**Kick-off: field robot with spot sprayer**

A university crop-protection group needs a small four-wheeled field robot that carries its spray head on an arm. It drives between crop rows, finds weeds and insects, and treats each where it stands. We build one this year, for trials next summer. Students will maintain it with hand tools. Bought and made parts should stay under EUR 4,000, laptop excluded.

**Driving**
- Rows are 750 mm apart. At most 450 mm wide, 900 mm long and 650 mm high, in every setting.
- At most 16 kg with empty tanks, so that one person can lift it.
- 0.5 m/s on level soil. It turns round inside a circle of 1.5 m.
- One hour per charge at an average of 90 W, from 11.1 V packs, for which the group has chargers.

**Spraying**
- 0.5 l each of herbicide and insecticide, which must never mix.
- Herbicide in drops over 0.5 mm, onto a single weed. Insecticide in drops under 0.2 mm, onto a spot no wider than 250 mm.
- 0.3 to 1 ml per target.
- The centre of the spray lies at least 250 mm clear of the tyres.

**Safety and knocks**
- A 12 mm finger can't reach any fast-turning part.
- One stop button ends driving and spraying; the computers stay on.
- Snagging the arm with the robot's full pull, or backing into a kerb, must not break the spray gear.
- A spill must not reach the electrics.

**What it carries**
- The group's closed laptop, 366 x 244 x 19 mm, which runs the vision software.
- A 7 inch touch display, glass 165 x 100 x 5 mm, readable by someone standing in sunlight.
- A depth camera, a laser scanner, an ultraviolet lamp and a satellite receiver.

It works in dry weather, in dust and chemical drips. Processes and suppliers are open.

# The design

### What the field asks of the wheels

I budget 12 kg, but the pieces add up to about 13.7 kg, so I size for 14.7 kg with full tanks. That is 144 N, or 36 N a wheel. At a friction of 0.7 the robot can pull about 100 N, which is also the worst steady snag on the arm.

The turning circle decides the steering, and the two drop sizes decide the spray head.

| Choice | Taken | Weighed against it | Why the other loses |
|---|---|---|---|
| Steering | Skid steering, four driven wheels | Steered front wheels | With 306 mm wheelbase and 30° lock, the arm's tip runs on a radius of about 0.9 m: a 1.8 m circle |
| Arm | Fixed boom, head tilted by hand | Powered joints | Each joint adds a gearmotor and a driver; driving and turning already aim the head |
| Fine drops | Spinning disc | Small pressure nozzle | A plain jet breaks into drops of 1.9 bores, so 0.2 mm drops need a 0.1 mm hole, finer than the 0.18 mm mesh of the tanks' strainers |
| Tanks | Outside, on the rear wall | Inside the body | A leak would fall on the drivers and fuses |
| Frame | Screwed T-slot bars | Welded tube | It needs a jig for one robot, and students can't move anything later |

### Turning on the spot without stalling

In a turn on the spot the tyres scrub sideways. With half a wheelbase of 153 mm and half a track of 140 mm, 74% of each tyre's friction acts along the wheel: 0.74 x 0.7 x 36 N x 62.5 mm = 1.2 N m. Load is uneven, and I estimate 1.47 N m at a front wheel with empty tanks. The 36 mm planetary gearmotors give 1.5 N m rated, and 2.6 N m at the drivers' 4.3 A limit. Brushed motors serve the price.

The gearbox should carry torque only. A turned carrier holds it by its 22 mm pilot, on one axis with two 6801 bearings. The motor's 7 mm hexagon floats in a 7.1 mm socket in the axle. That front wheel carries about 45 N. A side force of 0.7 x 45 = 32 N at the ground puts 32 x 62.5 / 11 = 182 N on each bearing, and the wheel's load adds about 55 N to the outer one; their static rating is about 1 kN.

Each drive hangs on a leg of 3 mm steel. At its 36.4 mm hole, 33.6 mm of width remains. Side force and load bend it there with about 3.7 N m, which gives 74 MPa against a yield of 235.

### Two liquids, one head

Herbicide and insecticide each have a tank, hose, check valve, pump and nozzle. Alike couplings would let a user swap the tanks after filling, so the herbicide's is 16 mm thick and the insecticide's 14 mm, and the two don't mate. Each tank and cap has its liquid's name engraved by hand, 0.3 mm deep in the tank's 1.2 mm wall, as a glued label wouldn't hold on polyethylene or polypropylene. Both nozzles have a 0.4 mm orifice: 0.8 x 0.126 mm² x sqrt(2 x 1 bar / density) = 1.4 ml/s. Bursts of 0.2 to 0.7 s give 0.3 to 1 ml.

The herbicide jet runs straight down past the resting disc, 33 mm from its axis, and breaks into drops of 1.9 x 0.4 = 0.76 mm. None of it wets the disc.

The insecticide lands on a 50 mm acetal disc. At 9,000 rpm its rim sheds drops of about 0.11 mm. A bare disc would throw them about half a metre wide, so its rim lies 8 to 10 mm above the lip of an 80 mm skirt, in which 17 blades turn the spray down. Bringing 1.4 ml/s up to rim speed takes 0.8 mN m of the motor's 25.

A guard plate hangs under the disc. Its edge is 7.8 mm inside the lip and 6 mm below it, a gap of 9.8 mm. At the motor's tail the smooth end of the 5 mm shaft lies flush with the housing, where a finger could touch it, so a push-on cap covers it.

### An arm that may snag

The boom is a 20 mm T-slot bar, 278 mm long, with an upright post. The bell pivots in a milled clevis from upright to 45° forward. Clamp friction, to be set near 1 N m, holds it; its weight asks under 0.2 N m.

If the lip snags at full tilt, 100 N acts 64 mm below the pin, and a horn 10.75 mm above the pin takes about 600 N from the post. On the post's 38 mm² of flat face that is 16 MPa, against about 45 for printed nylon. The bell's eye round the pin takes about 700 N on 58 mm², 12 MPa before its notch effect, and needs a pull test.

At the tail, a 3 mm skid plate reaches 2.7 mm past the tanks' cradles. Its rear edge runs to 113 mm left of the middle: if it ended at 72 mm, a high kerb met at 5° would strike the left cradle first. As it is, the plate or a tyre meets the kerb first at any angle. The plate's window is only 13 mm wide and ends 6.5 mm behind the scanner; at 26 mm it would let a spill drip onto it.

### A body that carries the group's equipment

Sloping sides lead up to a roof 174 mm wide. The laptop lies on two wedges with hook-and-loop pads, and carries the button box with the satellite receiver. The display tilts from 24° to 74° under a hood. Depth camera, scanner and lamp face away from the boom: the robot works with the boom trailing, so the cameras pass a plant before the head does.

The front wall is a hinged door with the fan and the stop button. The button opens the coil circuit of a 40 A relay that feeds wheels, pumps and disc. Two more relays then short the wheel motors as brakes. The door's contact does the same.

### Making one, without tooling

One robot can't pay for a mould or a die, so all the pieces we make come from stock, flat sheet or a printer.

| Pieces | Material | Process and what it asks |
|---|---|---|
| Frame bars, boom, head post | aluminium 6063-T6 | Sawn T-slot; screws go into tapped cores |
| Heat sinks; taper washer | 6063-T6; 6061-T6 | Sawn, drilled |
| Legs | steel S235, 3 mm | Laser, bend |
| Floor, shelf, walls, roof, battery tray, screen stand | 5052-H32, 1.5 mm | Laser; floor, shelf and roof stay flat, the others are bent, with relief where a bend ends inside the sheet |
| Door, boom tray, skid plate, scanner bracket | 5052-H32, 3 mm | Laser; only the bracket is bent |
| Carriers, rims, bearing spacers | 6061-T6 | Turned; carriers' bearing bore and pilot in one chucking; rims also milled for the wheel hex |
| Axles; nozzles | stainless 303 | Turned; axles also milled and broached |
| Disc; clevis | acetal; 6061-T6 | Turned and milled; milled |
| Bell, disc guard, screen case, hood, hinge leaves | PA12 | Powder printing; overhangs need no supports |
| Cradles, catch blocks, wedges, collars, button box and base | PETG | Filament printing, the cheaper way where a flat foot exists |
| Fan ring and guards; thermal pads | acrylic; silicone | Laser |
| Driver and control boards | FR4 | Etched |

Motors, pumps, tanks, bearings, relays, sensors and fasteners are bought.

### Leads and hoses

The hoses run under the floor in clips and rise to the boom, with ties at the barbs. They pass 12.5 mm outside the battery packs, over slots in the tray that let a leak drip to the ground; with the packs 17 mm further out, it would drip on them. Wheel leads lie on the motors and climb the legs in clips. The boom's supply has a plug in line, and the lead holes in floor, shelf, rear wall and roof have grommets.

### Building and opening it

1. Slide the nuts into the bars; screw frame and boom together; add the legs.
2. Build each drive on the bench, then put it through its leg.
3. Hang the battery tray; fit floor, posts, drivers and shelf.
4. Close rear wall, sides and roof; hang the door.
5. Fit boom tray, pumps and head, then screen, laptop and wheels.

For service the door opens 55°, and each tank lifts out once its strap is undone and its quick coupling parted.

### Check against the brief

| Target | Verdict |
|---|---|
| 450 x 900 x 650 mm | Met: 366 wide, 815 long with the head fully tilted, 585 high at the worst screen angle |
| 16 kg empty | Met by estimate: 13.7 kg, over my own budget |
| 0.5 m/s | Met: 102 rpm at 11.1 V gives 0.67 m/s before load; at 0.5 m/s about 1.2 N m a wheel is left, enough for a drag of half the weight |
| 1.5 m circle | Met in size: 1.15 m; the torque for it stays open |
| One hour at 90 W | Met: 2 x 6 Ah x 11.1 V = 133 Wh |
| 2 x 0.5 l, never mixed | Volume met. Mixing met from tank to nozzle: each liquid has its own line, and couplings of two sizes keep the tanks from being swapped. The names on tanks and caps warn against filling the wrong one, but can't prevent it; necks and filling bottles of two sizes must |
| Drop sizes, spot, dose | Missed in part, as half the insecticide may drip in coarse drops. The rest to be tested; calculated 0.76 and 0.11 mm, spot about 180 mm |
| 250 mm from the tyres | Met: 281 mm with the head upright |
| 12 mm finger | Met at the disc (9.8 mm gap), the fan (8 mm slots) and the disc motor's tail (capped) |
| Stop button | Met on level ground: a relay cuts wheels, pumps and disc, not the computers; the disc coasts down. Missed on a slope until holding brakes are fitted |
| Snag and kerb | To be tested; at any angle the skid plate or a tyre meets a kerb before the cradles do |
| Spills | Missed in part: a spill down the tanks stays outside the body, but a splash can enter the vents 14 mm beside the right cradle, which need a baffle. The skid plate's window clears the scanner and the hoses clear the battery packs, but they pass over three open driver boards on the boom. These need a splash cover. Hoses and leads cross above them at about one height, so a layout that leaves room for the cover must be worked out first |
| Readable display | To be tested |
| Dust | Missed: the fan drives unfiltered air over bare boards. It needs a filter mat, and the cooling left must be worked out |
| Hand tools | Met for screws, straps and plugs; how students change pressed bearings and glued nozzles must be worked out |
| EUR 4,000 | Not costed yet, which must precede release; fixed boom, brushed motors and processes without tooling serve it |

These points stay open:
- The front wheels turn on the spot with almost no margin to their rated torque, at an estimated friction. The torque must be measured on the field's soil, and stronger gearmotors fitted if it asks more.
- There is no holding brake, so the robot can creep on a slope. One gearmotor a side needs a spring-applied brake that closes when the motor supply drops, its torque still to be worked out.
- The legs' lower ends are only 31.5 mm above ground. If they catch in a field run, the wheels must grow.
- Roughly half of the insecticide may drip from blades and lip instead of leaving as fine spray, and wind will carry the finest drops. The blades must lead the drips into a gutter in the skirt, and a small pump must lift them into a catch bottle, as the upright head's lip is only 78 mm above ground. Bursts must be lengthened by what it catches, all to be tested. A wind sensor must stop the insecticide pump before mist can reach people; a drift test sets its limit.
- The pumps' pressure against so small an orifice is unknown until measured; the bursts must then be set by it.

The model that follows has no splash cover over the boom's drivers, no holding brakes, no drip gutter with its pump and bottle, no wind sensor, no fan filter, no baffle at the vents and no tank necks of two sizes. All of them hold up its release. The names on tanks and caps aren't modelled either; they are engraved by hand before the first filling.

design.py (build123d, millimetres) builds the pieces and their assembly, and ends with product, the parts list, where each made piece names the folder of its shop programs. Its other words: bodies: what moves as one, the first standing still; joins: how the copies of a body hold; joints: a tree, each at 0 in the pose drawn; stops: copies that meet at the end of a range; rolls: how it runs on the floor; cables: drawn only; order: each copy with the way it comes from, and how far; show: about six seconds of the product at work; along: threaded on before the wire is fixed; carries: the load of its use; yearly: how many are made in a year; spec: the ratings, loads, sizes and flows of such a product; drives: what moves each axis; tools: tool points with their payload. Part 1 of 4:

FILE: design.py
"""Field robot with four skid-steered wheels and a spot sprayer on a boom: a jet for weeds, a shrouded spinning disc for insects. +x is the boom end, +y its left."""
from math import asin, cos, degrees, radians, sin, tan

from build123d import *


# Fastener holes
CLEAR = {2.5: 2.9, 3: 3.4, 4: 4.5, 5: 5.5}
CLINCH_HOLE, STANDOFF_HOLE, INSERT_HOLE, INSERT_L, PILOT = 5.4, 4.2, 5, 6, 2.3
GROMMET_HOLE, GROMMET_BORE = 20, 16

# Cut edges: small pieces are tumbled; the large panels and the cross bars are brushed to this break
EDGE_BREAK = 0.3

# T-slot bar, 20 series with a 6 mm slot; the core is the tapping size of M5
BAR, BAR_R, BAR_CORE, BAR_TAP = 20, 1.5, 4.2, 18
BAR_SLOT = [(3.1, 10), (3.1, 8.2), (5.5, 8.2), (5.5, 6.6), (2.8, 3.9)]
BAR_SEAT_D, BAR_SEAT = 9, BAR / 2 - BAR_SLOT[-1][1]  # counterbore to the slot's floor, so that a screw's head bears on the core

# Frame
AXLE_X, FRAME_Z, HALF_W = 153, 156, 154
RAIL_Y, POST_L = 85, 135
SHEET, SHEET_R, CORNER_R = 1.5, 1.5, 3
FRAME_LOW, FRAME_TOP, FACE_X = FRAME_Z - BAR / 2, FRAME_Z + BAR / 2, AXLE_X + BAR / 2
RAIL_L, POST_Y = 2 * AXLE_X - BAR, HALF_W - BAR / 2
FLOOR_TOP = FRAME_TOP + SHEET
SHELF_Z = FLOOR_TOP + POST_L
SHELF_TOP = SHELF_Z + SHEET

# Wheel drive, measured outward from the outer face of the leg
TYRE_D, TYRE_W, TREAD, LUGS, WHEEL_MID = 125, 56, 3.5, 18, 37
LUG_OUTLINE = [(-4, -2.5), (1, -2.5), (3, 3), (9, 8), (4.5, 14), (6, 30), (-5, 30), (-6.5, 14), (-2, 8.5), (-5, 3)]  # round the tyre, across it
AXLE_Z = TYRE_D / 2
LEG_Y, LEG_W, LEG_T, LEG_R, LEG_TOE, LEG_FLANGE, LEG_CHAMFER = 103, 70, 3, 3, 31, 60, 12
LEG_H = FRAME_LOW - AXLE_Z
LEG_BOLTS = [(0, 48), (0, LEG_Y - RAIL_Y), (-25, LEG_Y - RAIL_Y), (25, LEG_Y - RAIL_Y)]  # across the leg's width, inward
LEAD_CLIP_UP, LEAD_CLIP_AT, CLIP_REACH = 40, (27, 45), 11  # a clip for the motor's leads on the leg's inner face, and one under its flange
LEAD_R, LEAD_BUNDLE, MOTOR_TIE_Z = 20, 8, (-44, -30)  # the leads lie on top of the motor, under two ties
GEARBOX_D, GEARBOX_L, GEARBOX_Z, GEARBOX_PCD, GEARBOX_PILOT, GEARBOX_TAP = 36, 36, 15, 28, (22, 2), 8  # 36 mm planetary gearmotor face
CAN_D, CAN_L, ENCODER_L = 35.5, 36, 9
SHAFT_AF, SHAFT_END, LEG_HOLE = 7, 28, GEARBOX_D + 0.4  # hexagon shaft
BEARING_D, BEARING_BORE, BEARING_W, BEARING_Z = 21, 12, 5, (21, 32)  # two sealed 6801 bearings between a shoulder and a snap ring
CARRIER_FLANGE_D, CARRIER_FLANGE_T, CARRIER_PCD, CARRIER_POCKET = 60, 5, 50, GEARBOX_D + 1
CARRIER_D, CARRIER_STEP, NOSE_D, CARRIER_L, SHOULDER_D = 42, 19, 35, 38.5, 19  # shoulder and snap ring touch the outer rings only
CLIP_T, CLIP_GROOVE_W, BORE_GROOVE_D, AXLE_GROOVE_D = 1, 1.1, 22, 11.5  # DIN 472 and DIN 471 grooves, for rings without lugs
AXLE_START, AXLE_END, AXLE_COLLAR, SPACER_BORE = 17.7, 56, (14.5, 2.5), 12.1
BROACH_AF, BROACH_END, BROACH_PILOT, BROACH_PILOT_END = SHAFT_AF + 0.1, 28.3, 7.2, 31  # broached for the shaft, with room for the chips
HEX_AF, HEX_PLAY, HEX_TIP_D, HEX_END, HEX_CORNER_R = 12, 0.1, 13.2, 45, 1.5  # 12 mm wheel hex
RIM_D, RIM_SEAT_D, RIM_Z, RIM_LIP, RIM_BORE, RIM_WEB = 64, 56, (12, 62), 2.5, 52, (41, 47)
RIM_MOUTH, RIM_STEP = (57, 1.5), (46, 53)  # diameter and depth of the mouth; diameter and height of the inner step
RIM_HOLES, RIM_HOLE_D, RIM_HOLE_PCD = 6, 9, 31
LEAD_IN = 0.5
PILOT_END, MOTOR_TAIL = GEARBOX_Z + GEARBOX_PILOT[1] + LEAD_IN, GEARBOX_Z - GEARBOX_L - CAN_L
AXLE_SHOULDER, SPACER_Z = BEARING_Z[1] + BEARING_W, (BEARING_Z[0] + BEARING_W, BEARING_Z[1])
GEARBOX_HOLES = [(GEARBOX_PCD / 2 * cos(radians(a)), GEARBOX_PCD / 2 * sin(radians(a))) for a in range(0, 360, 90)]
CARRIER_HOLES = [(CARRIER_PCD / 2 * cos(radians(a)), CARRIER_PCD / 2 * sin(radians(a))) for a in range(45, 360, 90)]

# Battery tray
TRAY_L, TRAY_W, TRAY_H, TRAY_LIP, TRAY_GAP, TRAY_RELIEF, TRAY_BOLT_X = 168, 272, 60, 19, 0.7, 2, 95
WAVE_X, WAVE_Z, WAVE_RUN, WAVE_RISE, WAVE_SAG, WAVE_W = range(-88, -10, 13), 11, 30, 40, 2, 5
PACK, PACK_Y, FOAM_T, STRAP_X, STRAP_W, STRAP_T, STRAP_SLOT = (150, 48, 36), 80, 3, 50, 20, 1.5, (24, 3)
TRAY_DRAIN, TRAY_DRAIN_X = (44, 12), (-52, 0, 52)  # slots under the hoses, which pass outside the packs
TRAY_Z = FRAME_LOW - TRAY_H
STRAP_SLOTS = [(sx * STRAP_X, sy * PACK_Y + k * (PACK[1] + STRAP_SLOT[1]) / 2) for sx in (-1, 1) for sy in (-1, 1) for k in (-1, 1)]

# Enclosure
BODY_L, SKIRT_Z, CREASE_Z, ROOF_TOP, SHOULDER_ANGLE, RETURN_Y = 330, 160, 310, 397, 52, 64
ROOF_W, ROOF_SCREW_Y, PANEL_GAP = 174, 75, 0.5
RETURN_HOLES_X, SIDE_SCREW_Z = (-146, -122, 0, 122, 146), (190, 285)
ROOF_Z = ROOF_TOP - SHEET
RETURN_Z = ROOF_Z - SHEET
SHOULDER_RUN = (RETURN_Z + SHEET / 2 - CREASE_Z) / tan(radians(SHOULDER_ANGLE))
REAR_LIP, REAR_LIP_W, REAR_LIP_SCREW, REAR_SCREW_Z = 22, 116, (-151, 35), (205, 270)
VENT_W, VENT_ROWS = 5, [(range(-125, -54, 10), 215, 80), (range(-88, -57, 10), 372, 22), (range(58, 89, 10), 372, 22)]  # places, height and length
CAMERA_Z, CAMERA_PITCH, LAMP_Z, LAMP_PITCH, REAR_GROMMETS = 370, 45, 338, 90, [(-80, 335), (80, 335)]
SWITCH_AT, SWITCH_HOLE, FUSE_AT, FUSE_HOLE, SOCKET_AT, SOCKET_HOLE = (-120, 280), 12.2, (-96, 280), 15.2, (-66, 280), 8.2
ROOF_GROMMET_X, ROOF_GROMMET_Y, RETURN_NOTCH = 90, 62, GROMMET_HOLE + 6  # the side panels are notched round the roof's grommets
ROOF_GROMMETS = [(ROOF_GROMMET_X, s * ROOF_GROMMET_Y) for s in (-1, 1)]

# Tanks: outside on the rear wall, open to the sky, so that they are filled and lifted out clear of the electrics
TANK, TANK_R, TANK_WALL, TANK_Y, CRADLE_Z = (66, 72, 120), 10, 1.2, (0, 79), 178
TANK_NECK, NECK_X, NECK_H, CAP_H, TANK_OUTLET, TANK_STUB = 38, -12, 15, 11, (-19, -22), (10, 8)
CRADLE_H, CRADLE_WALL, CRADLE_FLOOR, CRADLE_PLAY = 12, 2.4, 3.6, 0.4
CRADLE_BACK, CRADLE_SCREW_Z, CRADLE_RECESS, CRADLE_STRAP_Z, CRADLE_CHANNEL = (5.6, 44, 104), (24, 94), (8, 2.6), 70, 2
COUPLING_D, COUPLING_SMALL_D, COUPLING_L, COUPLING_BARB, COUPLING_TURN = 16, 14, 34, 28, 45  # the herbicide's and the insecticide's, which don't mate
HOSE_X, HOSE_Y, HOSE_DROP = -194, 120, 5  # the hoses run outward on the skid plate, then forward under the floor, in a clip at each cross bar
SKID_T, SKID_ROOT, SKID_WING, SKID_NOSE = 3, (-189, 42), (-202, 100), (-242, -34, 113)  # the plate under the couplings stands out behind tanks and tyres
SKID_SCREW_Y, SKID_DRAIN, SKID_WINDOW = 32.5, 12, ((-224.5, 18), (13, 50))  # the window ends behind the scanner
TANK_X = -FACE_X - SHEET - CRADLE_BACK[0] - CRADLE_PLAY - TANK[0] / 2

# Door
DOOR_T, DOOR_Z, DOOR_OPEN, NOTCH_W, NOTCH_H = 3, 170, 55, 44, 24
FAN_Z, FAN, FAN_T, FAN_PITCH, FAN_HOLE, FAN_BLADES = 259, 120, 25, 105, 112, 9  # 120 mm fan face
RING_D, RING_T = 122, 2
GUARD_T, GUARD_SLOT, GUARD_RADII, GUARD_SPOKE = 2, 8, (27, 39, 51), 5
STOP_Z, STOP_HOLE = 351, 19.2
GRIP_Z, GRIP, GRIP_R = 366, (30, 18), 8  # finger notch in the left slope
HINGE_X, HINGE_Z, HINGE_Y, HINGE_W, HINGE_PITCH, KNUCKLE_R, KNUCKLE_W, KNUCKLE_GAP = 171, DOOR_Z, 118, 40, 20, 4.7, 20, 0.3
LEAF_T, LEAF_CLEAR, LEAF_TOP, LEAF_SCREW_Z, HEEL_R, PIN_HOLE, LEAF_RECESS = 6, 5.5, 192, 184, 9, 3.3, (8.4, 1)
CATCH_X, CATCH_W, CATCH_H, CATCH_Z, MAGNET_D, MAGNET_T, STRIKE_D, STRIKE_T = 114, 14, 21, 381, 8, 2, 12, 4
CATCH_INSERT, CATCH_FLANGE = (5.6, 8), (8, 1)  # the side panel bears on the insert's flange, so the screw's pull stays in metal
CONTACT, CONTACT_Y, CONTACT_GAP = (8, 28, 9), 30, 4  # the door's contact and its magnet
DOOR_FACE = FACE_X + DOOR_T

# Floor and shelf
FLOOR_SCREWS = [(x, s * RAIL_Y) for x in (-120, -45, 36) for s in (-1, 1)]
FLOOR_BAR_SCREWS = [(sx * AXLE_X, sy * 40) for sx in (-1, 1) for sy in (-1, 1)]
FLOOR_GROMMETS, SHELF_GROMMETS = [(-122, 0), (62, 0), (112, 0)], [(-122, 0), (22, -64), (22, 64), (62, -64), (62, 64)]
WHEEL_DRIVER_Y, RELAY_TAB, STOP_RELAY_AT, BRAKE_RELAYS_AT = 62, 22, (56, 112), [(-62, -120), (-62, 120)]
TAB_PITCH, STOP_TABS = 8, [(0, 0), (-1, -1), (-1, 1), (1, -1), (1, 1)]  # columns and rows
BRAKE_TABS = [(column, row) for column in (-1, -1 / 3, 1 / 3, 1) for row in (-1, 1)]  # coil, closed, open and common; a row for each motor
BLOCKS_AT = {"battery": (116, -106), "logic": (70, -106), "motor": (116, 106)}  # the fuse blocks stand right behind the door
BLOCK, BLOCK_PITCH, BLOCK_STUD, WAY_X, WAY_Y = (34, 62, 14), 72, (8, 24, 22), -11, (11, 0, -11, -22)
SHELF_NOTCH, SHELF_WINDOWS = (122, 86), [((-78, 0), (56, 60)), ((-58, -126), (130, 26)), ((-58, 126), (130, 26)), ((72, 117), (90, 44)),
                                        ((42, 0), (70, 52)), ((-55, -72), (42, 34)), ((-122, 68), (44, 60)), ((-20, 72), (40, 56))]  # middle and size
CONTROL_X, CONTROL, CONTROL_PITCH, LOW_STANDOFF = 42, (100, 80), (92, 72), 8
COMPUTER_AT, COMPUTER_PITCH, CONVERTER_AT, CONVERTER_PITCH = (-55, -72), (58, 49), (-70, 74), 58
HUB_AT, HUB, HUB_PITCH, HUB_PORTS = (72, -102), (74, 28, 18), 86, (-24, -8, 8, 24)
CONTROL_PLUGS = {"rear left": (-30, 33), "left driver": (-10, 33), "front left": (10, 33), "boom": (30, 33),
                 "rear right": (-30, -33), "right driver": (-10, -33), "front right": (10, -33), "buttons": (30, -33),
                 "stop": (44, 14), "door": (44, 0), "fan": (44, -14), "supply": (-44, -24), "relay": (-44, -14), "lamp": (-44, 23), "usb": (-48, 4)}
SCANNER_X, SCANNER_Z, SCANNER_PITCH, BRACKET_W, BRACKET_L, BRACKET_T, BRACKET_PITCH = -192, 99, 28, 44, 52, 3, 24

# Motor driver
BOARD_T, DRIVER, DRIVER_PITCH, DRIVER_STANDOFF, BOARD_HOLE, BOARD_R = 1.6, 50, 42, 30, 3.2, 2
TERMINAL_X, TERMINAL_Y, TERMINAL_PITCH, HEADER_X = 19, -14, 3.5, -20
SINK_W, SINK_L, SINK_H, SINK_BASE, SINK_FIN, SINK_RIB, SINK_FINS, SINK_PITCH, SINK_TAP, PAD_T = 30, 49, 20, 3, 1.6, 7, (-14.2, -8.8, 8.8, 14.2), 39, 8, 0.5

# Laptop and button box
LAPTOP, LAPTOP_BASE, LAPTOP_AT, LAPTOP_PITCH, TAPE_T = (244, 366, 19), 13, (57, 0, 401), 6, 1.5
WEDGE_X, WEDGE_W, WEDGE_SEAT, WEDGE_COUNTERBORE = (-136, 44), 18, 4, 9
BOX, BOX_X, BOX_WALL, BOX_R, BOX_CORNER, BOX_EDGE = (152, 106, 49), -119, 2.4, 3, (12, 18), 1.2
BOX_BOSS_D, BOX_BOSS_PITCH, BASE_T, BASE_INSET = 8, (120, 95), 4.6, 4
BUTTON_X, BUTTON_HOLE, PORT_AT, PORT, BOX_CABLE_Y, BOX_CABLE_HOLE = (-43, 37), 12.2, (34, 14), (28, 9), 35, 8
BOX_SEAM = (0.6, 0.4)
RECEIVER_AT, RECEIVER, RECEIVER_PITCH, RECEIVER_Z, RECEIVER_BOSS = (26, -22), (52, 54), (42, 42), 9, 7

# Screen, measured from the middle of the glass
SCREEN_AT, SCREEN_TILT, SCREEN_RANGE = (123, 0, 512), 34, (-10, 40)
GLASS, GLASS_PLAY, GLASS_LEDGE = (100, 165, 5), 0.3, 1.5  # 7 inch display
CASE, CASE_FLOOR, CASE_LIP = (112, 184, 20), 2.5, (8, 6)
CASE_WINDOWS, CASE_WINDOW_Z = [(-50, -22), (-16, 18), (24, 50)], (-17.5, -6.5)
HOOD_T, HOOD_PLAY, HOOD_APRON, HOOD_DEPTH, HOOD_WINDOW, HOOD_SCREW_Y, HOOD_SCREW_Z = 2.5, 0.2, 12, (38, 14), (94, 159), 62, -8
HOOD_LEDGE, PLUG_NOTCH_X, PLUG_NOTCH = (3, 9), (-22, 42), 6
TOUCH_AT, TOUCH_HOLE = (20, 60), 14  # way out for the touch panel's lead
SCREEN_PIVOT, CLAMP_RADIUS, LUG_T, LUG_R, LUG_ROOT, WASHER_T = (46, -34), 24, 8, 7, 22, 0.8
STAND_X, STAND_W, STAND_FRONT, STAND_BACK, STAND_EAR_R, STAND_SLOT = (110, 162), 175, 51, 34, 11, 4.3
STAND_BLOCK, STAND_BLOCK_HOLES, STAND_BLOCK_TAP, STAND_BLOCK_Z = (10, 14, 8), (5.5, 9), 6, 26  # a block closes each front corner
SCREEN = Pos(SCREEN_AT) * Rot(0, SCREEN_TILT, 0)
PIVOT = (SCREEN * Pos(SCREEN_PIVOT[0], 0, SCREEN_PIVOT[1])).position
SCREEN_CLAMP = (SCREEN_PIVOT[0] + CLAMP_RADIUS * sin(radians(SCREEN_TILT)), SCREEN_PIVOT[1] - CLAMP_RADIUS * cos(radians(SCREEN_TILT)))
LUG_Y = STAND_W / 2 - SHEET - WASHER_T

# Boom, measured along it from the frame
BOOM_L, BOOM_FALL, HEAD_POST = 278, 6, (-30, 46)
TAPER_D, TAPER_T, ROOT_RELIEF = 14, 4, 6  # washer under the screw that draws the boom against the frame
GUSSET, GUSSET_H, GUSSET_T, GUSSET_HOLE = 20, 18, 3, 12
JOINER, JOINER_PITCH = (40, 18, 3), 20  # joining plate that keeps the head post from turning
DECK_X, DECK_W, DECK_T, DECK_SCREW_X = (45, 180), 214, 3, (58, 143)
BOOM_DRIVER_X, BOOM_DRIVER_Y = 100, (-60, 0, 60)
PUMP_X, PUMP_Y, PUMP_Z, PUMP_D, PUMP_CAN, PUMP_HEAD, PUMP_PORT = 133, 48, 32, 28, 41, (28, 40, 36), 9
PUMP_CAP, PUMP_LUG = (-2, 2), ((52, 72), (12, 21), (-22, -12))  # the motor's brush cap; a mounting lug under each side of the head
COLLAR_X, COLLAR_W, COLLAR_T, COLLAR_FOOT, COLLAR_H, COLLAR_PITCH, COLLAR_EAR, COLLAR_SLIT = (139, 169), 8, 2, 46, 13, 38, 3.4, 1
BOOM_CAMERA_X, BOOM_CAMERA_PITCH = 120, 42
DECK_TOP = BAR / 2 + DECK_T

# Head, measured from the middle of the bell's top
HEAD_LEAN, HEAD_RANGE, HEAD_PIVOT_Z, HEAD_KNUCKLE, HEAD_STANDOFF, HEAD_DROP = 15, (-9, 36), 32.5, 5, 5.5, 11
CLEVIS_L, CLEVIS_CLEAR, CLEVIS_R, CLEVIS_SCREWS, HEAD_LUG_T, HEAD_PIN_HOLE = 50, 11, 3.5, (16, 44), 10, 4.2
HEEL_AT, HORN_AT, RIB_CLEAR = (24, 32), (9, 12.5), 3  # the stops: a heel meets the clevis so far below the pin, a horn the post so far above it
BELL_D, BELL_H, SKIRT_D, SKIRT_CONE, SKIRT_WALL = 47, 90, 80, (68, 80), 2.2
MOTOR_D, MOTOR_L, MOTOR_BOSS, MOTOR_PITCH, MOTOR_SHAFT, MOTOR_SHAFT_END = 42, 66, (17.5, 4.5), 29, 5, 88  # 775 motor face
MOTOR_FLAT, MOTOR_FLAT_L = 1.5, 3.6  # the flat has a shoulder at each end, so that a slack set screw still holds the disc on
BULKHEAD_T, GUTTER, MOTOR_PAD_D = 4, 2, 9  # the motor stands on two pads over a gutter
BELL_VENT_W, BELL_VENTS = 9, {50: (10, 68), 90: (10, 54), 130: (10, 68), 180: (62, 68)}  # angle, from and to; the last one drains the gutter
SEAL_D, SEAL_T, SEAL_Z, SEAL_PRESS, SEAL_LEDGE_D, SEAL_BOSS_D, SEAL_WASHER = 16, 5, 77, 0.2, 13, 21, (4.1, 7.2, 1)
DISC_D, DISC_T, DISC_Z = 50, 2, 80  # flat, and high in the skirt, which shrouds its rim all round
DISC_HUB_D, DISC_HUB_Z, DISC_SCREW_Z, DISC_SCREW_L, KEY_ANGLE = 17, 90, 85, 6, 125  # the hub is on the dry underside
DISC_TEETH, DISC_NOTCH, GROOVE_D, GROOVE_DEPTH, GROOVE_START = 48, 2, 1, 0.3, 16  # a groove leads the film to each blunt tooth
CAGE_D, CAGE_T, CAGE_Z, CAGE_DRAINS = 60, 2, 96, (8, 8, 20)  # the guard under the disc; number, diameter and radius of its drains
CAGE_FEET, CAGE_START, CAGE_SCREW_R, CAGE_SEAT, CAGE_FOOT, CAGE_BOSS_D, CAGE_PILOT = 3, 100, 33, 85, 2.5, 7, 7.6
VANE, VANE_R, VANE_AHEAD = (6, 2), 31, 14
DEFLECTORS, DEFLECTOR_T, DEFLECTOR_SLOPE, DEFLECTOR_Z = 18, 1.2, 60, 84  # places round the disc for the blades that turn its spray down; the jet takes one
DEFLECTOR_AT, DEFLECTOR_START = (20, 20), 60  # a blade's inner edge at the wetted face, across and along the drops' path; the first one's angle
FEED_SEAT, FEED_AIM = (-15, -28, -67.5), (0, -13, -DISC_Z)  # insecticide: from the nozzle's collar onto the disc
JET_R, JET_ANGLE, JET_Z = 33, 80, 70  # herbicide: straight down past disc and guard, onto the weed
NOZZLE_D, NOZZLE_STEM, NOZZLE_COLLAR, NOZZLE_BARB, NOZZLE_BORE, NOZZLE_BOSS = 5, 15, (8, 2), (6, 10), 3, (10, 9)  # for hose of 5 bore
ORIFICE_D, ORIFICE_L = 0.4, 1  # in each nozzle's tip; it meters the flow
HOSE_D, VALVE_D, VALVE_L, TIE_W, TIE_T, TIE_BORE = 7, 10.5, 19, 3.6, 1.2, 6.4
BELL_OFFSET = BELL_D / 2 + HEAD_KNUCKLE

X, Y, Z = Vector(1, 0, 0), Vector(0, 1, 0), Vector(0, 0, 1)
ROOT_WAY = Vector(0, cos(radians(BOOM_FALL)), sin(radians(BOOM_FALL)))  # the boom's axis through the cross bar
CUT, SIDES = Mode.SUBTRACT, (-1, 1)
ON_BASE = (Align.CENTER, Align.CENTER, Align.MIN)
DRILL_POINT = tan(radians(20))  # depth of a drill's cone over its radius


# Features that many pieces use

def block(x, y, z, mode=Mode.ADD):
    """A box between the given limits."""
    with Locations((min(x), min(y), min(z))):
        Box(abs(x[1] - x[0]), abs(y[1] - y[0]), abs(z[1] - z[0]), align=Align.MIN, mode=mode)


def rods(d, starts, way, length, mode=Mode.ADD):
    """Cylinders that run one way from their starts."""
    with Locations(*[Plane(start, z_dir=way) for start in starts]):
        Cylinder(d / 2, length, align=ON_BASE, mode=mode)


def holes(d, starts, way, depth):
    rods(d, starts, way, depth, CUT)


def turned(profile, mode=Mode.ADD):
    """A profile of (radius, z), revolved about z."""
    with BuildSketch(Plane.XZ) as section:
        Polygon(*profile, align=None)
    revolve(section.sketch, Axis.Z, mode=mode)


def side_prism(outline, y, mode=Mode.ADD):
    """An outline of (x, z), drawn out between two values of y."""
    with BuildSketch(Plane.XZ.offset(-min(y))) as section:
        Polygon(*outline, align=None)
    extrude(section.sketch, abs(y[1] - y[0]), dir=Y, mode=mode)


def folded(plane, line, width, thickness=SHEET, radius=SHEET_R):
    """Bent sheet along a centre line in the plane, half of its width to each side."""
    with BuildSketch(plane) as section:
        with BuildLine():
            FilletPolyline(*line, radius=radius + thickness / 2)
        trace(line_width=thickness)
    extrude(section.sketch, width / 2, both=True)


def break_edges(sheet, size, thickness=SHEET):
    """Breaks the cut edges on both faces of a sheet, but for the holes that fasteners and grommets fill. A size of 0 leaves it as the laser cuts it."""
    across = sheet.edges().filter_by(GeomType.LINE).filter_by(lambda e: abs(e.length - thickness) < 1e-4)
    cuts = sheet.faces().filter_by(lambda f: any(e in across for e in f.edges()))
    if size:
        chamfer([e for e in cuts.edges() if e not in across and not (e.is_closed and e.radius <= GROMMET_HOLE / 2)], size)


def pierce(pattern):
    """Round holes in the open sketch, from {diameter: centres}."""
    for d, centres in pattern.items():
        with Locations(*centres):
            Circle(d / 2, mode=CUT)


def span(size, middle=0):
    return middle - size / 2, middle + size / 2


def grid(pitch, middle=(0, 0)):
    return [(middle[0] + sx * pitch[0] / 2, middle[1] + sy * pitch[1] / 2) for sx in SIDES for sy in SIDES]


def level(points, z):
    return [(x, y, z) for x, y in points]


# Frame

def bar_outline():
    """The T-slot section as (y, z, corner radius)."""
    side = [(BAR / 2, BAR / 2, BAR_R), *[(a, b, 0) for a, b in BAR_SLOT], *[(-a, b, 0) for a, b in BAR_SLOT[::-1]]]
    return [(a * c - b * s, a * s + b * c, r) for c, s in ((1, 0), (0, 1), (-1, 0), (0, -1)) for a, b, r in side]


def t_slot_bar(start, end):
    with BuildSketch(Plane.YZ.offset(start)) as section:
        Polygon(*[p[:2] for p in bar_outline()], align=None)
        fillet(section.vertices().sort_by_distance((0, 0, 0))[-4:], BAR_R)
        Circle(BAR_CORE / 2, mode=CUT)
    extrude(section.sketch, end - start, dir=X)


def tapped_bar(length):
    with BuildPart() as bar:
        t_slot_bar(0, length)
        holes(5, [(0, 0, 0)], X, BAR_TAP)
        holes(5, [(length, 0, 0)], -X, BAR_TAP)
    return bar.part


def make_rail():
    return tapped_bar(RAIL_L)


def make_post():
    return tapped_bar(POST_L)


def make_cross_bar():
    with BuildPart() as bar:
        t_slot_bar(-HALF_W, HALF_W)
        chamfer([e for end in bar.faces().filter_by(Plane.YZ) for e in end.edges()], EDGE_BREAK)
        holes(CLEAR[5], [(s * RAIL_Y, -BAR / 2, 0) for s in SIDES], Y, BAR)
        holes(CLEAR[5], [(s * POST_Y, 0, -BAR / 2) for s in SIDES], Z, BAR)
        holes(BAR_SEAT_D, [(s * RAIL_Y, -BAR / 2, 0) for s in SIDES], Y, BAR_SEAT)
        holes(BAR_SEAT_D, [(s * POST_Y, 0, -BAR / 2) for s in SIDES], Z, BAR_SEAT)
        holes(CLEAR[5], [-BAR / 2 * Y - ROOT_WAY], ROOT_WAY, BAR + 2)
        holes(ROOT_RELIEF, [(0, 0, -BAR / 2)], Z, BAR)  # takes away the thin skin over the slanted hole
    return bar.part


def make_boom():
    slant = BAR / 2 * tan(radians(BOOM_FALL))
    with BuildPart() as bar:
        t_slot_bar(-2 * slant, BOOM_L)
        split(bisect_by=Plane((0, 0, 0), z_dir=(cos(radians(BOOM_FALL)), 0, sin(radians(BOOM_FALL)))))
        holes(5, [(-slant, 0, 0)], X, BAR_TAP + slant)
        holes(5, [(BOOM_L, 0, 0)], -X, BAR_TAP)
    return bar.part


def make_taper_washer():
    with BuildPart() as washer:
        rods(TAPER_D, [(0, 0, TAPER_T)], -Z, 2 * TAPER_T)
        split(bisect_by=Plane((0, 0, 0), z_dir=(-sin(radians(BOOM_FALL)), 0, cos(radians(BOOM_FALL)))))
        holes(CLEAR[5], [(0, 0, TAPER_T)], -Z, 2 * TAPER_T)
    return washer.part


def make_head_post():
    with BuildPart() as bar:
        t_slot_bar(*HEAD_POST)
        holes(CLEAR[5], [(0, 0, -BAR / 2)], Z, BAR)
        holes(BAR_SEAT_D, [(0, 0, -BAR / 2)], Z, BAR_SEAT)
    return bar.part


# Wheel drive: z runs outward along the axle, y up

def make_leg():
    with BuildPart() as leg:
        folded(Plane.YZ, [(-LEG_TOE, -LEG_T / 2), (LEG_H - LEG_T / 2, -LEG_T / 2), (LEG_H - LEG_T / 2, -LEG_FLANGE)], LEG_W, LEG_T, LEG_R)
        chamfer(leg.edges().filter_by(Axis.Z).group_by(Axis.Y)[0], LEG_CHAMFER)
        holes(CLEAR[5], [(x, LEG_H, -inward) for x, inward in LEG_BOLTS], -Y, LEG_T)
        holes(LEG_HOLE, [(0, 0, 0)], -Z, LEG_T)
        holes(3, level(CARRIER_HOLES, 0), -Z, LEG_T)
        holes(4, [(-CLIP_REACH, LEAD_CLIP_UP, 0)], -Z, LEG_T)
        holes(4, [(s * LEAD_CLIP_AT[0], LEG_H, -LEAD_CLIP_AT[1]) for s in SIDES], -Y, LEG_T)
    return leg.part


def carrier_outside():
    """From the nose to the flange."""
    nose, body, flange = NOSE_D / 2, CARRIER_D / 2, CARRIER_FLANGE_D / 2
    return [(nose - LEAD_IN, CARRIER_L), (nose, CARRIER_L - LEAD_IN), (nose, CARRIER_STEP), (body, CARRIER_STEP), (body, CARRIER_FLANGE_T), (flange, CARRIER_FLANGE_T), (flange, 0)]


def carrier_inside():
    """From the flange over the gearbox's pocket and pilot, and along the bearings' bore to its shoulder."""
    pocket, pilot, bore = CARRIER_POCKET / 2, GEARBOX_PILOT[0] / 2, BEARING_D / 2
    return [(pocket + LEAD_IN, 0), (pocket, LEAD_IN), (pocket, GEARBOX_Z), (pilot + LEAD_IN, GEARBOX_Z), (pilot, GEARBOX_Z + LEAD_IN), (pilot, PILOT_END), (bore, PILOT_END + LEAD_IN),
            (bore, AXLE_SHOULDER), (SHOULDER_D / 2, AXLE_SHOULDER)]


def make_bearing_carrier():
    """Holds the gearmotor by its pilot, on one axis with both bearings."""
    with BuildPart() as carrier:
        turned([*carrier_outside(), *carrier_inside(), (SHOULDER_D / 2, CARRIER_L)])
        holes(BORE_GROOVE_D, [(0, 0, BEARING_Z[0])], -Z, CLIP_GROOVE_W)
        holes(CLEAR[3], level(CARRIER_HOLES, 0), Z, CARRIER_FLANGE_T)
        holes(CLEAR[3], level(GEARBOX_HOLES, GEARBOX_Z), Z, CARRIER_L)
    return carrier.part


def make_axle():
    """Bearings and spacer sit between its collar and a snap ring. The motor's shaft floats in its socket, and passes only torque."""
    journal, pilot, collar, tip, hex_start = BEARING_BORE / 2, BROACH_PILOT / 2, AXLE_COLLAR[0] / 2, HEX_TIP_D / 2, AXLE_SHOULDER + AXLE_COLLAR[1]
    with BuildPart() as axle:
        turned([(0, BROACH_PILOT_END + pilot * DRILL_POINT), (pilot, BROACH_PILOT_END), (pilot, AXLE_START + 2 * LEAD_IN), (pilot + 2 * LEAD_IN, AXLE_START),
                (journal - LEAD_IN, AXLE_START), (journal, AXLE_START + LEAD_IN), (journal, AXLE_SHOULDER), (collar, AXLE_SHOULDER), (collar, hex_start),
                (tip, hex_start), (tip, HEX_END - LEAD_IN), (tip - LEAD_IN, HEX_END), (2, HEX_END), (2, AXLE_END - LEAD_IN), (2 - LEAD_IN, AXLE_END), (0, AXLE_END)])
        with BuildSketch(Plane.XY.offset(BEARING_Z[0])):
            Circle(BEARING_BORE)
            Circle(AXLE_GROOVE_D / 2, mode=CUT)
        extrude(amount=-CLIP_GROOVE_W, mode=CUT)
        with BuildSketch(Plane.XY.offset(hex_start)):
            Circle(HEX_AF)
            RegularPolygon((HEX_AF - HEX_PLAY) / 2, 6, major_radius=False, mode=CUT)
        extrude(amount=HEX_END - hex_start, mode=CUT)
        hex_socket(BROACH_AF, BROACH_END, BROACH_END - AXLE_START)
    return axle.part


def make_bearing_spacer():
    """Lies between the inner rings, and is their stop when they are pressed on."""
    with BuildPart() as spacer:
        rods(AXLE_COLLAR[0], [(0, 0, SPACER_Z[0])], Z, SPACER_Z[1] - SPACER_Z[0])
        holes(SPACER_BORE, [(0, 0, SPACER_Z[0])], Z, SPACER_Z[1] - SPACER_Z[0])
    return spacer.part


def make_rim():
    (inner, outer), lip, seat, bore = RIM_Z, RIM_D / 2, RIM_SEAT_D / 2, RIM_BORE / 2
    with BuildPart() as rim:
        turned([(0, RIM_WEB[0]), (bore, RIM_WEB[0]), (bore, inner), (lip, inner), (lip, inner + RIM_LIP), (seat, inner + RIM_LIP),
                (seat, outer - RIM_LIP), (lip, outer - RIM_LIP), (lip, outer - LEAD_IN), (lip - LEAD_IN, outer), (RIM_MOUTH[0] / 2, outer), (bore, outer - RIM_MOUTH[1]),
                (bore, RIM_STEP[1]), (RIM_STEP[0] / 2, RIM_STEP[1]), (RIM_STEP[0] / 2, RIM_WEB[1]), (0, RIM_WEB[1])])
        with BuildSketch(Plane.XY.offset(RIM_WEB[0])) as pocket:
            RegularPolygon(HEX_AF / 2, 6, major_radius=False)
            fillet(pocket.vertices(), HEX_CORNER_R)
        extrude(amount=HEX_END - RIM_WEB[0], mode=CUT)
        with PolarLocations(RIM_HOLE_PCD / 2, RIM_HOLES):
            Hole(RIM_HOLE_D / 2, outer)
        Hole(CLEAR[4] / 2, outer)
    return rim.part


def make_battery_tray(edge=EDGE_BREAK):
    x, y, mid, bend = TRAY_L / 2, TRAY_W / 2, SHEET / 2, SHEET + SHEET_R
    above = bend + TRAY_RELIEF
    with BuildPart() as tray:
        folded(Plane.XZ, [(-x - TRAY_LIP, TRAY_H - mid), (mid - x, TRAY_H - mid), (mid - x, mid), (x - mid, mid), (x - mid, TRAY_H - mid), (x + TRAY_LIP, TRAY_H - mid)], TRAY_W - 2 * above)
        folded(Plane.YZ, [(mid - y, TRAY_H), (mid - y, mid), (y - mid, mid), (y - mid, TRAY_H)], TRAY_L - 2 * above)
        for s in SIDES:
            block(span(TRAY_L), (s * y, s * (y - SHEET)), (above, TRAY_H))
            block((s * x, s * (x - SHEET)), span(TRAY_W - 2 * (SHEET + TRAY_GAP)), (above, TRAY_H - above))
        extrude(Plane.XZ * wave_slots(), y, both=True, mode=CUT)
        with BuildSketch():
            with Locations(*STRAP_SLOTS):
                SlotOverall(*STRAP_SLOT)
            with Locations(*[(x, s * HOSE_Y) for x in TRAY_DRAIN_X for s in SIDES]):
                SlotOverall(*TRAY_DRAIN)
        extrude(amount=SHEET, mode=CUT)
        holes(CLEAR[4], level(grid((2 * TRAY_BOLT_X, 2 * RAIL_Y)), TRAY_H), -Z, SHEET)
        break_edges(tray, edge)
    return tray.part


def wave_slots():
    """The wavy cooling slots beside the packs, along and up the wall."""
    with BuildSketch() as slots:
        for x in WAVE_X:
            foot, waist, tip = [(x + k * WAVE_RUN / 2, WAVE_Z + k * WAVE_RISE / 2) for k in range(3)]
            with BuildLine(mode=Mode.PRIVATE) as wave:
                if x > -TRAY_L / 2:  # the wall's end cuts the first one short
                    SagittaArc(foot, waist, WAVE_SAG)
                SagittaArc(waist, tip, -WAVE_SAG)
            SlotArc(wave.wire(), WAVE_W)
    return slots.sketch


# Enclosure

def make_floor():
    posts = grid((2 * AXLE_X, 2 * POST_Y))
    with BuildPart() as floor:
        with BuildSketch():
            RectangleRounded(2 * FACE_X, 2 * (HALF_W - PANEL_GAP), CORNER_R)
            pierce({CLEAR[5]: posts, CLEAR[4]: FLOOR_SCREWS + FLOOR_BAR_SCREWS, STANDOFF_HOLE: FLOOR_POSTS, CLINCH_HOLE: FLOOR_CLINCH, GROMMET_HOLE: FLOOR_GROMMETS})
        extrude(amount=SHEET)
    return floor.part


def make_shelf():
    with BuildPart() as shelf:
        with BuildSketch():
            RectangleRounded(2 * (FACE_X - PANEL_GAP), 2 * (HALF_W - PANEL_GAP), CORNER_R)
            with Locations((FACE_X, 0)):
                RectangleRounded(2 * (FACE_X - SHELF_NOTCH[0]), 2 * SHELF_NOTCH[1], 2 * CORNER_R, mode=CUT)
            for middle, size in SHELF_WINDOWS:  # they let the fan's air up to the computer
                with Locations(middle):
                    RectangleRounded(*size, 2 * CORNER_R, mode=CUT)
            pierce({CLEAR[5]: grid((2 * AXLE_X, 2 * POST_Y)), STANDOFF_HOLE: CONTROL_POSTS + COMPUTER_POSTS, CLINCH_HOLE: SHELF_CLINCH, GROMMET_HOLE: SHELF_GROMMETS})
        extrude(amount=SHEET)
    return shelf.part


def side_line():
    """The side panel's centre line: inward from its inner face, and up from its lower edge."""
    top = RETURN_Z + SHEET / 2 - SKIRT_Z
    return [(-SHEET / 2, 0), (-SHEET / 2, CREASE_Z - SKIRT_Z), (SHOULDER_RUN - SHEET / 2, top), (HALF_W - RETURN_Y, top)]


def make_side_panel(edge=EDGE_BREAK):
    with BuildPart() as panel:
        folded(Plane.YZ, side_line(), BODY_L)
        holes(CLEAR[4], [(s * AXLE_X, 0, z - SKIRT_Z) for s in SIDES for z in SIDE_SCREW_Z], -Y, SHEET)
        holes(CLINCH_HOLE, [(x, HALF_W - ROOF_SCREW_Y, RETURN_Z - SKIRT_Z) for x in RETURN_HOLES_X], Z, SHEET)
        holes(RETURN_NOTCH, [(s * ROOF_GROMMET_X, HALF_W - ROOF_GROMMET_Y, RETURN_Z - SKIRT_Z) for s in SIDES], Z, SHEET)
        break_edges(panel, edge)
    return panel.part


def end_outline(bottom):
    """The opening between the side panels as (y, z), less the panel gap."""
    side, top = HALF_W - PANEL_GAP, RETURN_Z - PANEL_GAP
    crease = CREASE_Z - PANEL_GAP
    half = [(side, bottom), (side, crease), (side - (top - crease) / tan(radians(SHOULDER_ANGLE)), top)]
    return half + [(-y, z) for y, z in half[::-1]]


def rear_face():
    """The flat of the rear wall below its lip, as (y, z)."""
    with BuildSketch() as face:
        Polygon(*end_outline(FRAME_TOP), align=None)
        with Locations((0, RETURN_Z)):
            Rectangle(REAR_LIP_W + 2 * TRAY_RELIEF, 2 * (SHEET_R + TRAY_RELIEF), mode=CUT)
        for places, z, length in VENT_ROWS:
            with Locations(*[(y, z) for y in places]):
                SlotOverall(length, VENT_W, rotation=90, mode=CUT)
        pierce({CLEAR[4]: [(s * POST_Y, z) for s in SIDES for z in REAR_SCREW_Z] + [(s * LAMP_PITCH / 2, LAMP_Z) for s in SIDES],
                CLEAR[3]: [(s * CAMERA_PITCH / 2, CAMERA_Z) for s in SIDES], GROMMET_HOLE: REAR_GROMMETS, CLINCH_HOLE: CRADLE_SCREWS,
                SWITCH_HOLE: [SWITCH_AT], FUSE_HOLE: [FUSE_AT], SOCKET_HOLE: [SOCKET_AT]})
    return face.sketch


def make_rear_wall(edge=EDGE_BREAK):
    lip = ROOF_Z - SHEET / 2
    with BuildPart() as wall:
        extrude(Plane.YZ * rear_face(), SHEET, dir=-X)
        folded(Plane.XZ, [(-SHEET / 2, RETURN_Z - SHEET_R - TRAY_RELIEF), (-SHEET / 2, lip), (REAR_LIP, lip)], REAR_LIP_W)
        holes(CLINCH_HOLE, [(FACE_X + REAR_LIP_SCREW[0], s * REAR_LIP_SCREW[1], RETURN_Z) for s in SIDES], Z, SHEET)
        break_edges(wall, edge)
    return wall.part


def make_roof(edge=EDGE_BREAK):
    with BuildPart() as roof:
        with BuildSketch():
            RectangleRounded(BODY_L, ROOF_W, SHEET_R)
            pierce({CLEAR[4]: [(x, s * ROOF_SCREW_Y) for x in RETURN_HOLES_X for s in SIDES] + [(REAR_LIP_SCREW[0], s * REAR_LIP_SCREW[1]) for s in SIDES],
                    GROMMET_HOLE: ROOF_GROMMETS})
        extrude(amount=SHEET)
        break_edges(roof, edge)
    return roof.part


def make_door(edge=EDGE_BREAK):
    foot, top = [Vector(corner) for corner in end_outline(DOOR_Z)[1:3]]
    with BuildPart() as door:
        with BuildSketch() as face:
            Polygon(*end_outline(DOOR_Z), align=None)
            fillet(face.vertices(), CORNER_R)
            with Locations((0, DOOR_Z)):
                RectangleRounded(NOTCH_W, 2 * NOTCH_H, 2 * CORNER_R, mode=CUT)
            with Locations(foot + (top - foot) * (GRIP_Z - foot.Y) / (top.Y - foot.Y)):
                RectangleRounded(GRIP[0], 2 * GRIP[1], GRIP_R, rotation=-SHOULDER_ANGLE, mode=CUT)
            pierce({FAN_HOLE: [(0, FAN_Z)], STOP_HOLE: [(0, STOP_Z)], CLEAR[4]: FAN_SCREWS + LEAF_SCREWS, CLEAR[3]: STRIKES})
        extrude(amount=DOOR_T)
        break_edges(door, edge, DOOR_T)
    return door.part


def make_fan_ring():
    with BuildPart() as ring:
        with BuildSketch():
            Circle(RING_D / 2)
            Circle(FAN_HOLE / 2, mode=CUT)
        extrude(amount=RING_T)
    return ring.part


def make_fan_guard():
    with BuildPart() as guard:
        with BuildSketch():
            RectangleRounded(FAN, FAN, 2 * CORNER_R)
            for r in GUARD_RADII:
                spoke = (GUARD_SPOKE + GUARD_SLOT) / r / radians(1)
                for start in range(45, 360, 90):
                    with BuildLine(mode=Mode.PRIVATE) as arc:
                        CenterArc((0, 0), r, start + spoke / 2, 90 - spoke)
                    SlotArc(arc.wire(), GUARD_SLOT, mode=CUT)
            pierce({CLEAR[4]: grid((FAN_PITCH, FAN_PITCH))})
        extrude(amount=GUARD_T)
    return guard.part


def make_frame_leaf():
    """The origin lies on the pin."""
    with BuildPart() as leaf:
        block((FACE_X - HINGE_X, 0), span(HINGE_W), (FRAME_LOW - HINGE_Z, -LEAF_CLEAR))
        for s in SIDES:
            side_prism([(FACE_X - HINGE_X, -LEAF_CLEAR), (0, -LEAF_CLEAR), (0, 0), (FACE_X - HINGE_X, -1)], (s * KNUCKLE_W / 2, s * HINGE_W / 2))
            rods(2 * KNUCKLE_R, [(0, s * KNUCKLE_W / 2, 0)], s * Y, (HINGE_W - KNUCKLE_W) / 2)
        holes(PIN_HOLE, [(0, -HINGE_W / 2, 0)], Y, HINGE_W)
        holes(CLEAR[4], [(0, s * HINGE_PITCH / 2, FRAME_Z - HINGE_Z) for s in SIDES], -X, HINGE_X - FACE_X)
        holes(LEAF_RECESS[0], [(0, s * HINGE_PITCH / 2, FRAME_Z - HINGE_Z) for s in SIDES], -X, LEAF_RECESS[1])
    return leaf.part

def make_door_leaf():
    back, width = DOOR_FACE - HINGE_X, KNUCKLE_W - 2 * KNUCKLE_GAP
    heel = (HEEL_R * sin(radians(DOOR_OPEN)), -HEEL_R * cos(radians(DOOR_OPEN)))  # meets the frame leaf when the door is open
    with BuildPart() as leaf:
        block((back, back + LEAF_T), span(HINGE_W), (LEAF_CLEAR, LEAF_TOP - HINGE_Z))
        rods(2 * KNUCKLE_R, [(0, -width / 2, 0)], Y, width)
        side_prism([(back, 0), (0, 0), heel, (heel[0] + 1, heel[1] + 3), (back + LEAF_T, 2 * KNUCKLE_R), (back, 2 * KNUCKLE_R)], span(width))
        holes(PIN_HOLE, [(0, -HINGE_W / 2, 0)], Y, HINGE_W)
        holes(CLEAR[4], [(back, s * HINGE_PITCH / 2, LEAF_SCREW_Z - HINGE_Z) for s in SIDES], X, LEAF_T)
    return leaf.part


def make_catch_block():
    """Holds the door's magnet, and the inserts for the screen stand."""
    nose = FACE_X - STRIKE_T
    with BuildPart() as catch:
        block((CATCH_X, nose), span(CATCH_W), (-CATCH_H, 0))
        holes(CATCH_INSERT[0], [(x, 0, 0) for x in RETURN_HOLES_X[3:]], -Z, CATCH_INSERT[1] + 2)
        holes(CATCH_FLANGE[0] + 0.2, [(x, 0, 0) for x in RETURN_HOLES_X[3:]], -Z, CATCH_FLANGE[1])
        holes(MAGNET_D + 0.2, [(nose, 0, CATCH_Z - RETURN_Z)], -X, MAGNET_T)
    return catch.part


def make_tank_cradle():
    """A cup on a back plate, with the strap behind the plate. Its slot lets the coupling out with the tank, and drains spills clear of the scanner."""
    pocket, (thick, wide, high) = [size + 2 * CRADLE_PLAY for size in TANK[:2]], CRADLE_BACK
    face, (low, top) = pocket[0] / 2, span(STRAP_W + 2, CRADLE_STRAP_Z)
    back = face + thick
    with BuildPart() as cradle:
        rounded_block((pocket[0] + 2 * CRADLE_WALL, pocket[1] + 2 * CRADLE_WALL, CRADLE_H), TANK_R + CRADLE_WALL)
        block((face, back), span(wide), (0, high))
        rounded_block((*pocket, CRADLE_H), TANK_R, base=CRADLE_FLOOR, mode=CUT)
        side_prism([(back, low), (back - CRADLE_CHANNEL, low), (back - CRADLE_CHANNEL, top), (back, top + CRADLE_CHANNEL)], span(wide), CUT)
        block((-back, TANK_OUTLET[0]), span(COUPLING_D + 2, TANK_OUTLET[1]), (0, CRADLE_H), CUT)
        holes(COUPLING_D + 2, [(*TANK_OUTLET, 0)], Z, CRADLE_FLOOR)
        holes(CLEAR[4], [(face, 0, z) for z in CRADLE_SCREW_Z], X, thick)
        holes(CRADLE_RECESS[0], [(face, 0, z) for z in CRADLE_SCREW_Z], X, CRADLE_RECESS[1])
    return cradle.part


def make_skid_plate():
    """Meets a kerb or a stump before the tanks' couplings and hoses do, and leads the blow into the cross bar."""
    (root, neck), (wing, tip), (nose, right, left), back = SKID_ROOT, SKID_WING, SKID_NOSE, BAR / 2 - AXLE_X
    half = [(back, neck), (root, neck), (root, tip), (wing, tip)]
    with BuildPart() as plate:
        with BuildSketch() as plan:
            Polygon(*half, (nose, left), (nose, right), *[(x, -y) for x, y in half[::-1]], align=None)
            with Locations((back, 0)):  # round the scanner's bracket
                Rectangle(2 * (BAR + BRACKET_T + 1), BRACKET_W + 2, mode=CUT)
            fillet(plan.vertices(), SHEET_R)
            with Locations(SKID_WINDOW[0]):
                RectangleRounded(*SKID_WINDOW[1], 2 * CORNER_R, mode=CUT)
            pierce({CLEAR[4]: [(-AXLE_X, s * SKID_SCREW_Y) for s in SIDES], SKID_DRAIN: [(TANK_X + TANK_OUTLET[0], y + TANK_OUTLET[1]) for y in TANK_Y]})
        extrude(amount=SKID_T)
    return plate.part


def make_scanner_bracket():
    top = FRAME_TOP - PANEL_GAP - SCANNER_Z
    with BuildPart() as bracket:
        folded(Plane.XZ, [(-BRACKET_T / 2, top), (-BRACKET_T / 2, BRACKET_T / 2), (-BRACKET_L, BRACKET_T / 2)], BRACKET_W, BRACKET_T, BRACKET_T)
        holes(CLEAR[4], [(0, s * BRACKET_PITCH / 2, FRAME_Z - SCANNER_Z) for s in SIDES], -X, BRACKET_T)
        holes(CLEAR[3], level(grid((SCANNER_PITCH, SCANNER_PITCH), (SCANNER_X + FACE_X, 0)), 0), Z, BRACKET_T)
    return bracket.part


# Roof load

def make_laptop_wedge():
    def height(x):
        return LAPTOP_AT[2] - ROOF_TOP + (LAPTOP_AT[0] - x) * tan(radians(LAPTOP_PITCH)) - TAPE_T / cos(radians(LAPTOP_PITCH))
    rear, front = WEDGE_X
    with BuildPart() as wedge:
        side_prism([(rear, 0), (front, 0), (front, height(front)), (rear, height(rear))], span(WEDGE_W))
        holes(CLEAR[4], [(x, 0, 0) for x in RETURN_HOLES_X[1:3]], Z, WEDGE_SEAT)
        holes(WEDGE_COUNTERBORE, [(x, 0, WEDGE_SEAT) for x in RETURN_HOLES_X[1:3]], Z, height(rear))
    return wedge.part


def box_plan(inset):
    x, y = BOX[0] / 2 - inset, BOX[1] / 2 - inset
    with BuildSketch() as plan:
        Polygon((-x, -y), (x, -y), (x, y), (BOX_CORNER[0] - x, y), (-x, y - BOX_CORNER[1]), align=None)
        fillet(plan.vertices(), BOX_R)
    return plan.sketch


def make_button_box():
    inside = BOX[2] - BOX_WALL
    with BuildPart() as box:
        extrude(box_plan(0), BOX[2])
        chamfer(box.edges().group_by(Axis.Z)[-1], BOX_EDGE)
        extrude(box_plan(BOX_WALL), inside, mode=CUT)
        rods(BOX_BOSS_D, level(grid(BOX_BOSS_PITCH), 0), Z, inside)
        holes(PILOT, level(grid(BOX_BOSS_PITCH), 0), Z, 10)
        holes(BUTTON_HOLE, [(x, 0, inside) for x in BUTTON_X], Z, BOX_WALL)
        block(span(PORT[0], PORT_AT[0]), (-BOX[1] / 2, BOX_WALL - BOX[1] / 2), span(PORT[1], PORT_AT[1]), CUT)
        holes(BOX_CABLE_HOLE, [(BOX[0] / 2, BOX_CABLE_Y, PORT_AT[1])], -X, BOX_WALL)
        block(span(BOX_SEAM[0]), (-BOX[1] / 2, BOX_SEAM[1] - BOX[1] / 2), (0, BOX[2]), CUT)
    return box.part


def make_box_base():
    posts = level(grid(RECEIVER_PITCH, RECEIVER_AT), 0)
    with BuildPart() as base:
        loft([Pos(0, 0, -BASE_T) * box_plan(BASE_INSET), Pos(0, 0, -BOX_EDGE) * box_plan(0.5), box_plan(0.5)], ruled=True)
        rods(RECEIVER_BOSS, posts, Z, RECEIVER_Z)
        holes(PILOT, posts, Z, RECEIVER_Z)
        holes(CLEAR[3], level(grid(BOX_BOSS_PITCH), 0), -Z, BASE_T)
        holes(7, level(grid(BOX_BOSS_PITCH), -2), -Z, BASE_T)
    return base.part


def stand_cheek():
    """A cheek of the screen stand above its bend, as x and height over the roof."""
    pivot, bend = (PIVOT.X, PIVOT.Z - ROOF_TOP), SHEET + SHEET_R
    front = STAND_X[1] - SHEET - TRAY_GAP
    root = STAND_X[1] - bend - TRAY_RELIEF
    with BuildSketch() as cheek:
        with BuildLine() as edge:
            ear = CenterArc(pivot, STAND_EAR_R, 20, 120)
            Polyline(ear @ 1, (STAND_X[0], STAND_BACK), (STAND_X[0], bend), (root, bend), (root, bend + TRAY_RELIEF), (front, bend + TRAY_RELIEF), (front, STAND_FRONT), ear @ 0)
        make_face(edge.edges())
        with BuildLine(mode=Mode.PRIVATE) as swing:
            CenterArc(pivot, CLAMP_RADIUS, -90 - SCREEN_RANGE[1], SCREEN_RANGE[1] - SCREEN_RANGE[0])
        SlotArc(swing.wire(), STAND_SLOT, mode=CUT)
        pierce({STAND_SLOT: [pivot], CLEAR[3]: [(STAND_X[1] - SHEET - STAND_BLOCK_HOLES[0], STAND_BLOCK_Z)]})
    return cheek.sketch


def make_screen_stand():
    y, mid, bend = STAND_W / 2, SHEET / 2, SHEET + SHEET_R
    above = bend + TRAY_RELIEF
    root = STAND_X[1] - above
    with BuildPart() as stand:
        folded(Plane.YZ.offset((STAND_X[0] + root) / 2), [(mid - y, above), (mid - y, mid), (y - mid, mid), (y - mid, above)], root - STAND_X[0])
        folded(Plane.XZ, [(STAND_X[0], mid), (STAND_X[1] - mid, mid), (STAND_X[1] - mid, STAND_FRONT)], STAND_W - 2 * above)
        block((STAND_X[1] - SHEET, STAND_X[1]), span(STAND_W), (above, STAND_FRONT))
        for s in SIDES:
            extrude(Plane.XZ.offset(s * y) * stand_cheek(), SHEET, dir=s * Y)
        holes(CLEAR[4], [(x, s * ROOF_SCREW_Y, 0) for x in RETURN_HOLES_X[3:] for s in SIDES], Z, SHEET)
        holes(CLEAR[3], [(STAND_X[1], s * (y - SHEET - STAND_BLOCK_HOLES[1]), STAND_BLOCK_Z) for s in SIDES], -X, SHEET)
    return stand.part


def make_screen_case():
    x, y, back = CASE[0] / 2, CASE[1] / 2, -CASE[2]
    (px, pz), (cx, cz) = SCREEN_PIVOT, SCREEN_CLAMP
    with BuildPart() as case:
        block((-x, x), (-y, y), (back, 0))
        block((-x - CASE_LIP[0], -x), (-y, y), (back, back + CASE_LIP[1]))
        block(span(GLASS[0] + 2 * GLASS_PLAY), span(GLASS[1] + 2 * GLASS_PLAY), (-GLASS[2], 0), CUT)
        block(span(GLASS[0] - 2 * GLASS_LEDGE), span(GLASS[1] - 2 * GLASS_LEDGE), (back + CASE_FLOOR, 0), CUT)
        for window in CASE_WINDOWS:
            block(window, (-y, -GLASS[1] / 2 + GLASS_LEDGE), CASE_WINDOW_Z, CUT)
        block(PLUG_NOTCH_X, (-y, PLUG_NOTCH - y), (CASE_WINDOW_Z[1], 0), CUT)
        holes(TOUCH_HOLE, [(*TOUCH_AT, back)], Z, CASE_FLOOR)
        for s in SIDES:
            side_prism([(LUG_ROOT, back), (cx - LUG_R * 0.8, cz - LUG_R * 0.6), (cx + LUG_R, cz), (x, back)], (s * LUG_Y, s * (LUG_Y - LUG_T)))
            rods(2 * LUG_R, [(cx, s * LUG_Y, cz)], -s * Y, LUG_T)
            holes(INSERT_HOLE, [(px, s * LUG_Y, pz), (cx, s * LUG_Y, cz)], -s * Y, LUG_T)
            holes(PILOT, [(s * x, k * HOOD_SCREW_Y, HOOD_SCREW_Z) for k in SIDES], -s * X, x - GLASS[0] / 2 + GLASS_LEDGE)
    return case.part


def make_screen_hood():
    """The bezel, with a cheek and a tapered visor against the sun; the right side stays open for the plugs."""
    x, y = CASE[0] / 2 + HOOD_PLAY, CASE[1] / 2
    edge = x + HOOD_T
    with BuildPart() as hood:
        block((-edge, edge), (-y, y), (-HOOD_APRON, HOOD_T))
        block((-x, x), (-y, y), (-HOOD_APRON, 0), CUT)
        block(span(HOOD_WINDOW[0]), span(HOOD_WINDOW[1]), (0, HOOD_T), CUT)
        block(PLUG_NOTCH_X, (-y, PLUG_NOTCH - y), (0, HOOD_T), CUT)
        with BuildSketch(Plane.YZ.offset(-edge)):
            Polygon((-y, HOOD_T), (y, HOOD_T), (y, HOOD_DEPTH[0]), (y - HOOD_T, HOOD_DEPTH[0]), align=None)
        extrude(amount=HOOD_T)
        block((-x, edge), (y - HOOD_T - HOOD_LEDGE[0], y), (HOOD_T, HOOD_LEDGE[1]))
        side_prism([(-x, HOOD_T), (edge, HOOD_T), (edge, HOOD_DEPTH[1]), (-x, HOOD_DEPTH[0])], (y - HOOD_T, y))
        holes(CLEAR[3], [(-edge, s * HOOD_SCREW_Y, HOOD_SCREW_Z) for s in SIDES], X, 2 * edge)
    return hood.part


# Boom

def make_boom_tray():
    with BuildPart() as tray:
        with BuildSketch():
            with Locations((sum(DECK_X) / 2, 0)):
                RectangleRounded(DECK_X[1] - DECK_X[0], DECK_W, SHEET_R)
            pierce({CLEAR[5]: [(x, 0) for x in DECK_SCREW_X], STANDOFF_HOLE: BOOM_POSTS, 3: COLLAR_SCREWS})
        extrude(amount=DECK_T)
    return tray.part


def make_pump_collar():
    """A slit collar round the pump's motor; the origin lies on its axis."""
    foot = DECK_TOP - PUMP_Z
    with BuildPart() as collar:
        with BuildSketch(Plane.YZ):
            Circle(PUMP_D / 2 + COLLAR_T)
            with Locations((0, foot + COLLAR_H / 2)):
                Rectangle(COLLAR_FOOT, COLLAR_H)
            Circle(PUMP_D / 2, mode=CUT)
            with Locations((COLLAR_FOOT / 4, foot + COLLAR_H - COLLAR_EAR - COLLAR_SLIT / 2)):
                Rectangle(COLLAR_FOOT / 2, COLLAR_SLIT, mode=CUT)
        extrude(amount=COLLAR_W / 2, both=True)
        holes(CLEAR[3], [(0, s * COLLAR_PITCH / 2, foot) for s in SIDES], Z, COLLAR_H)
    return collar.part
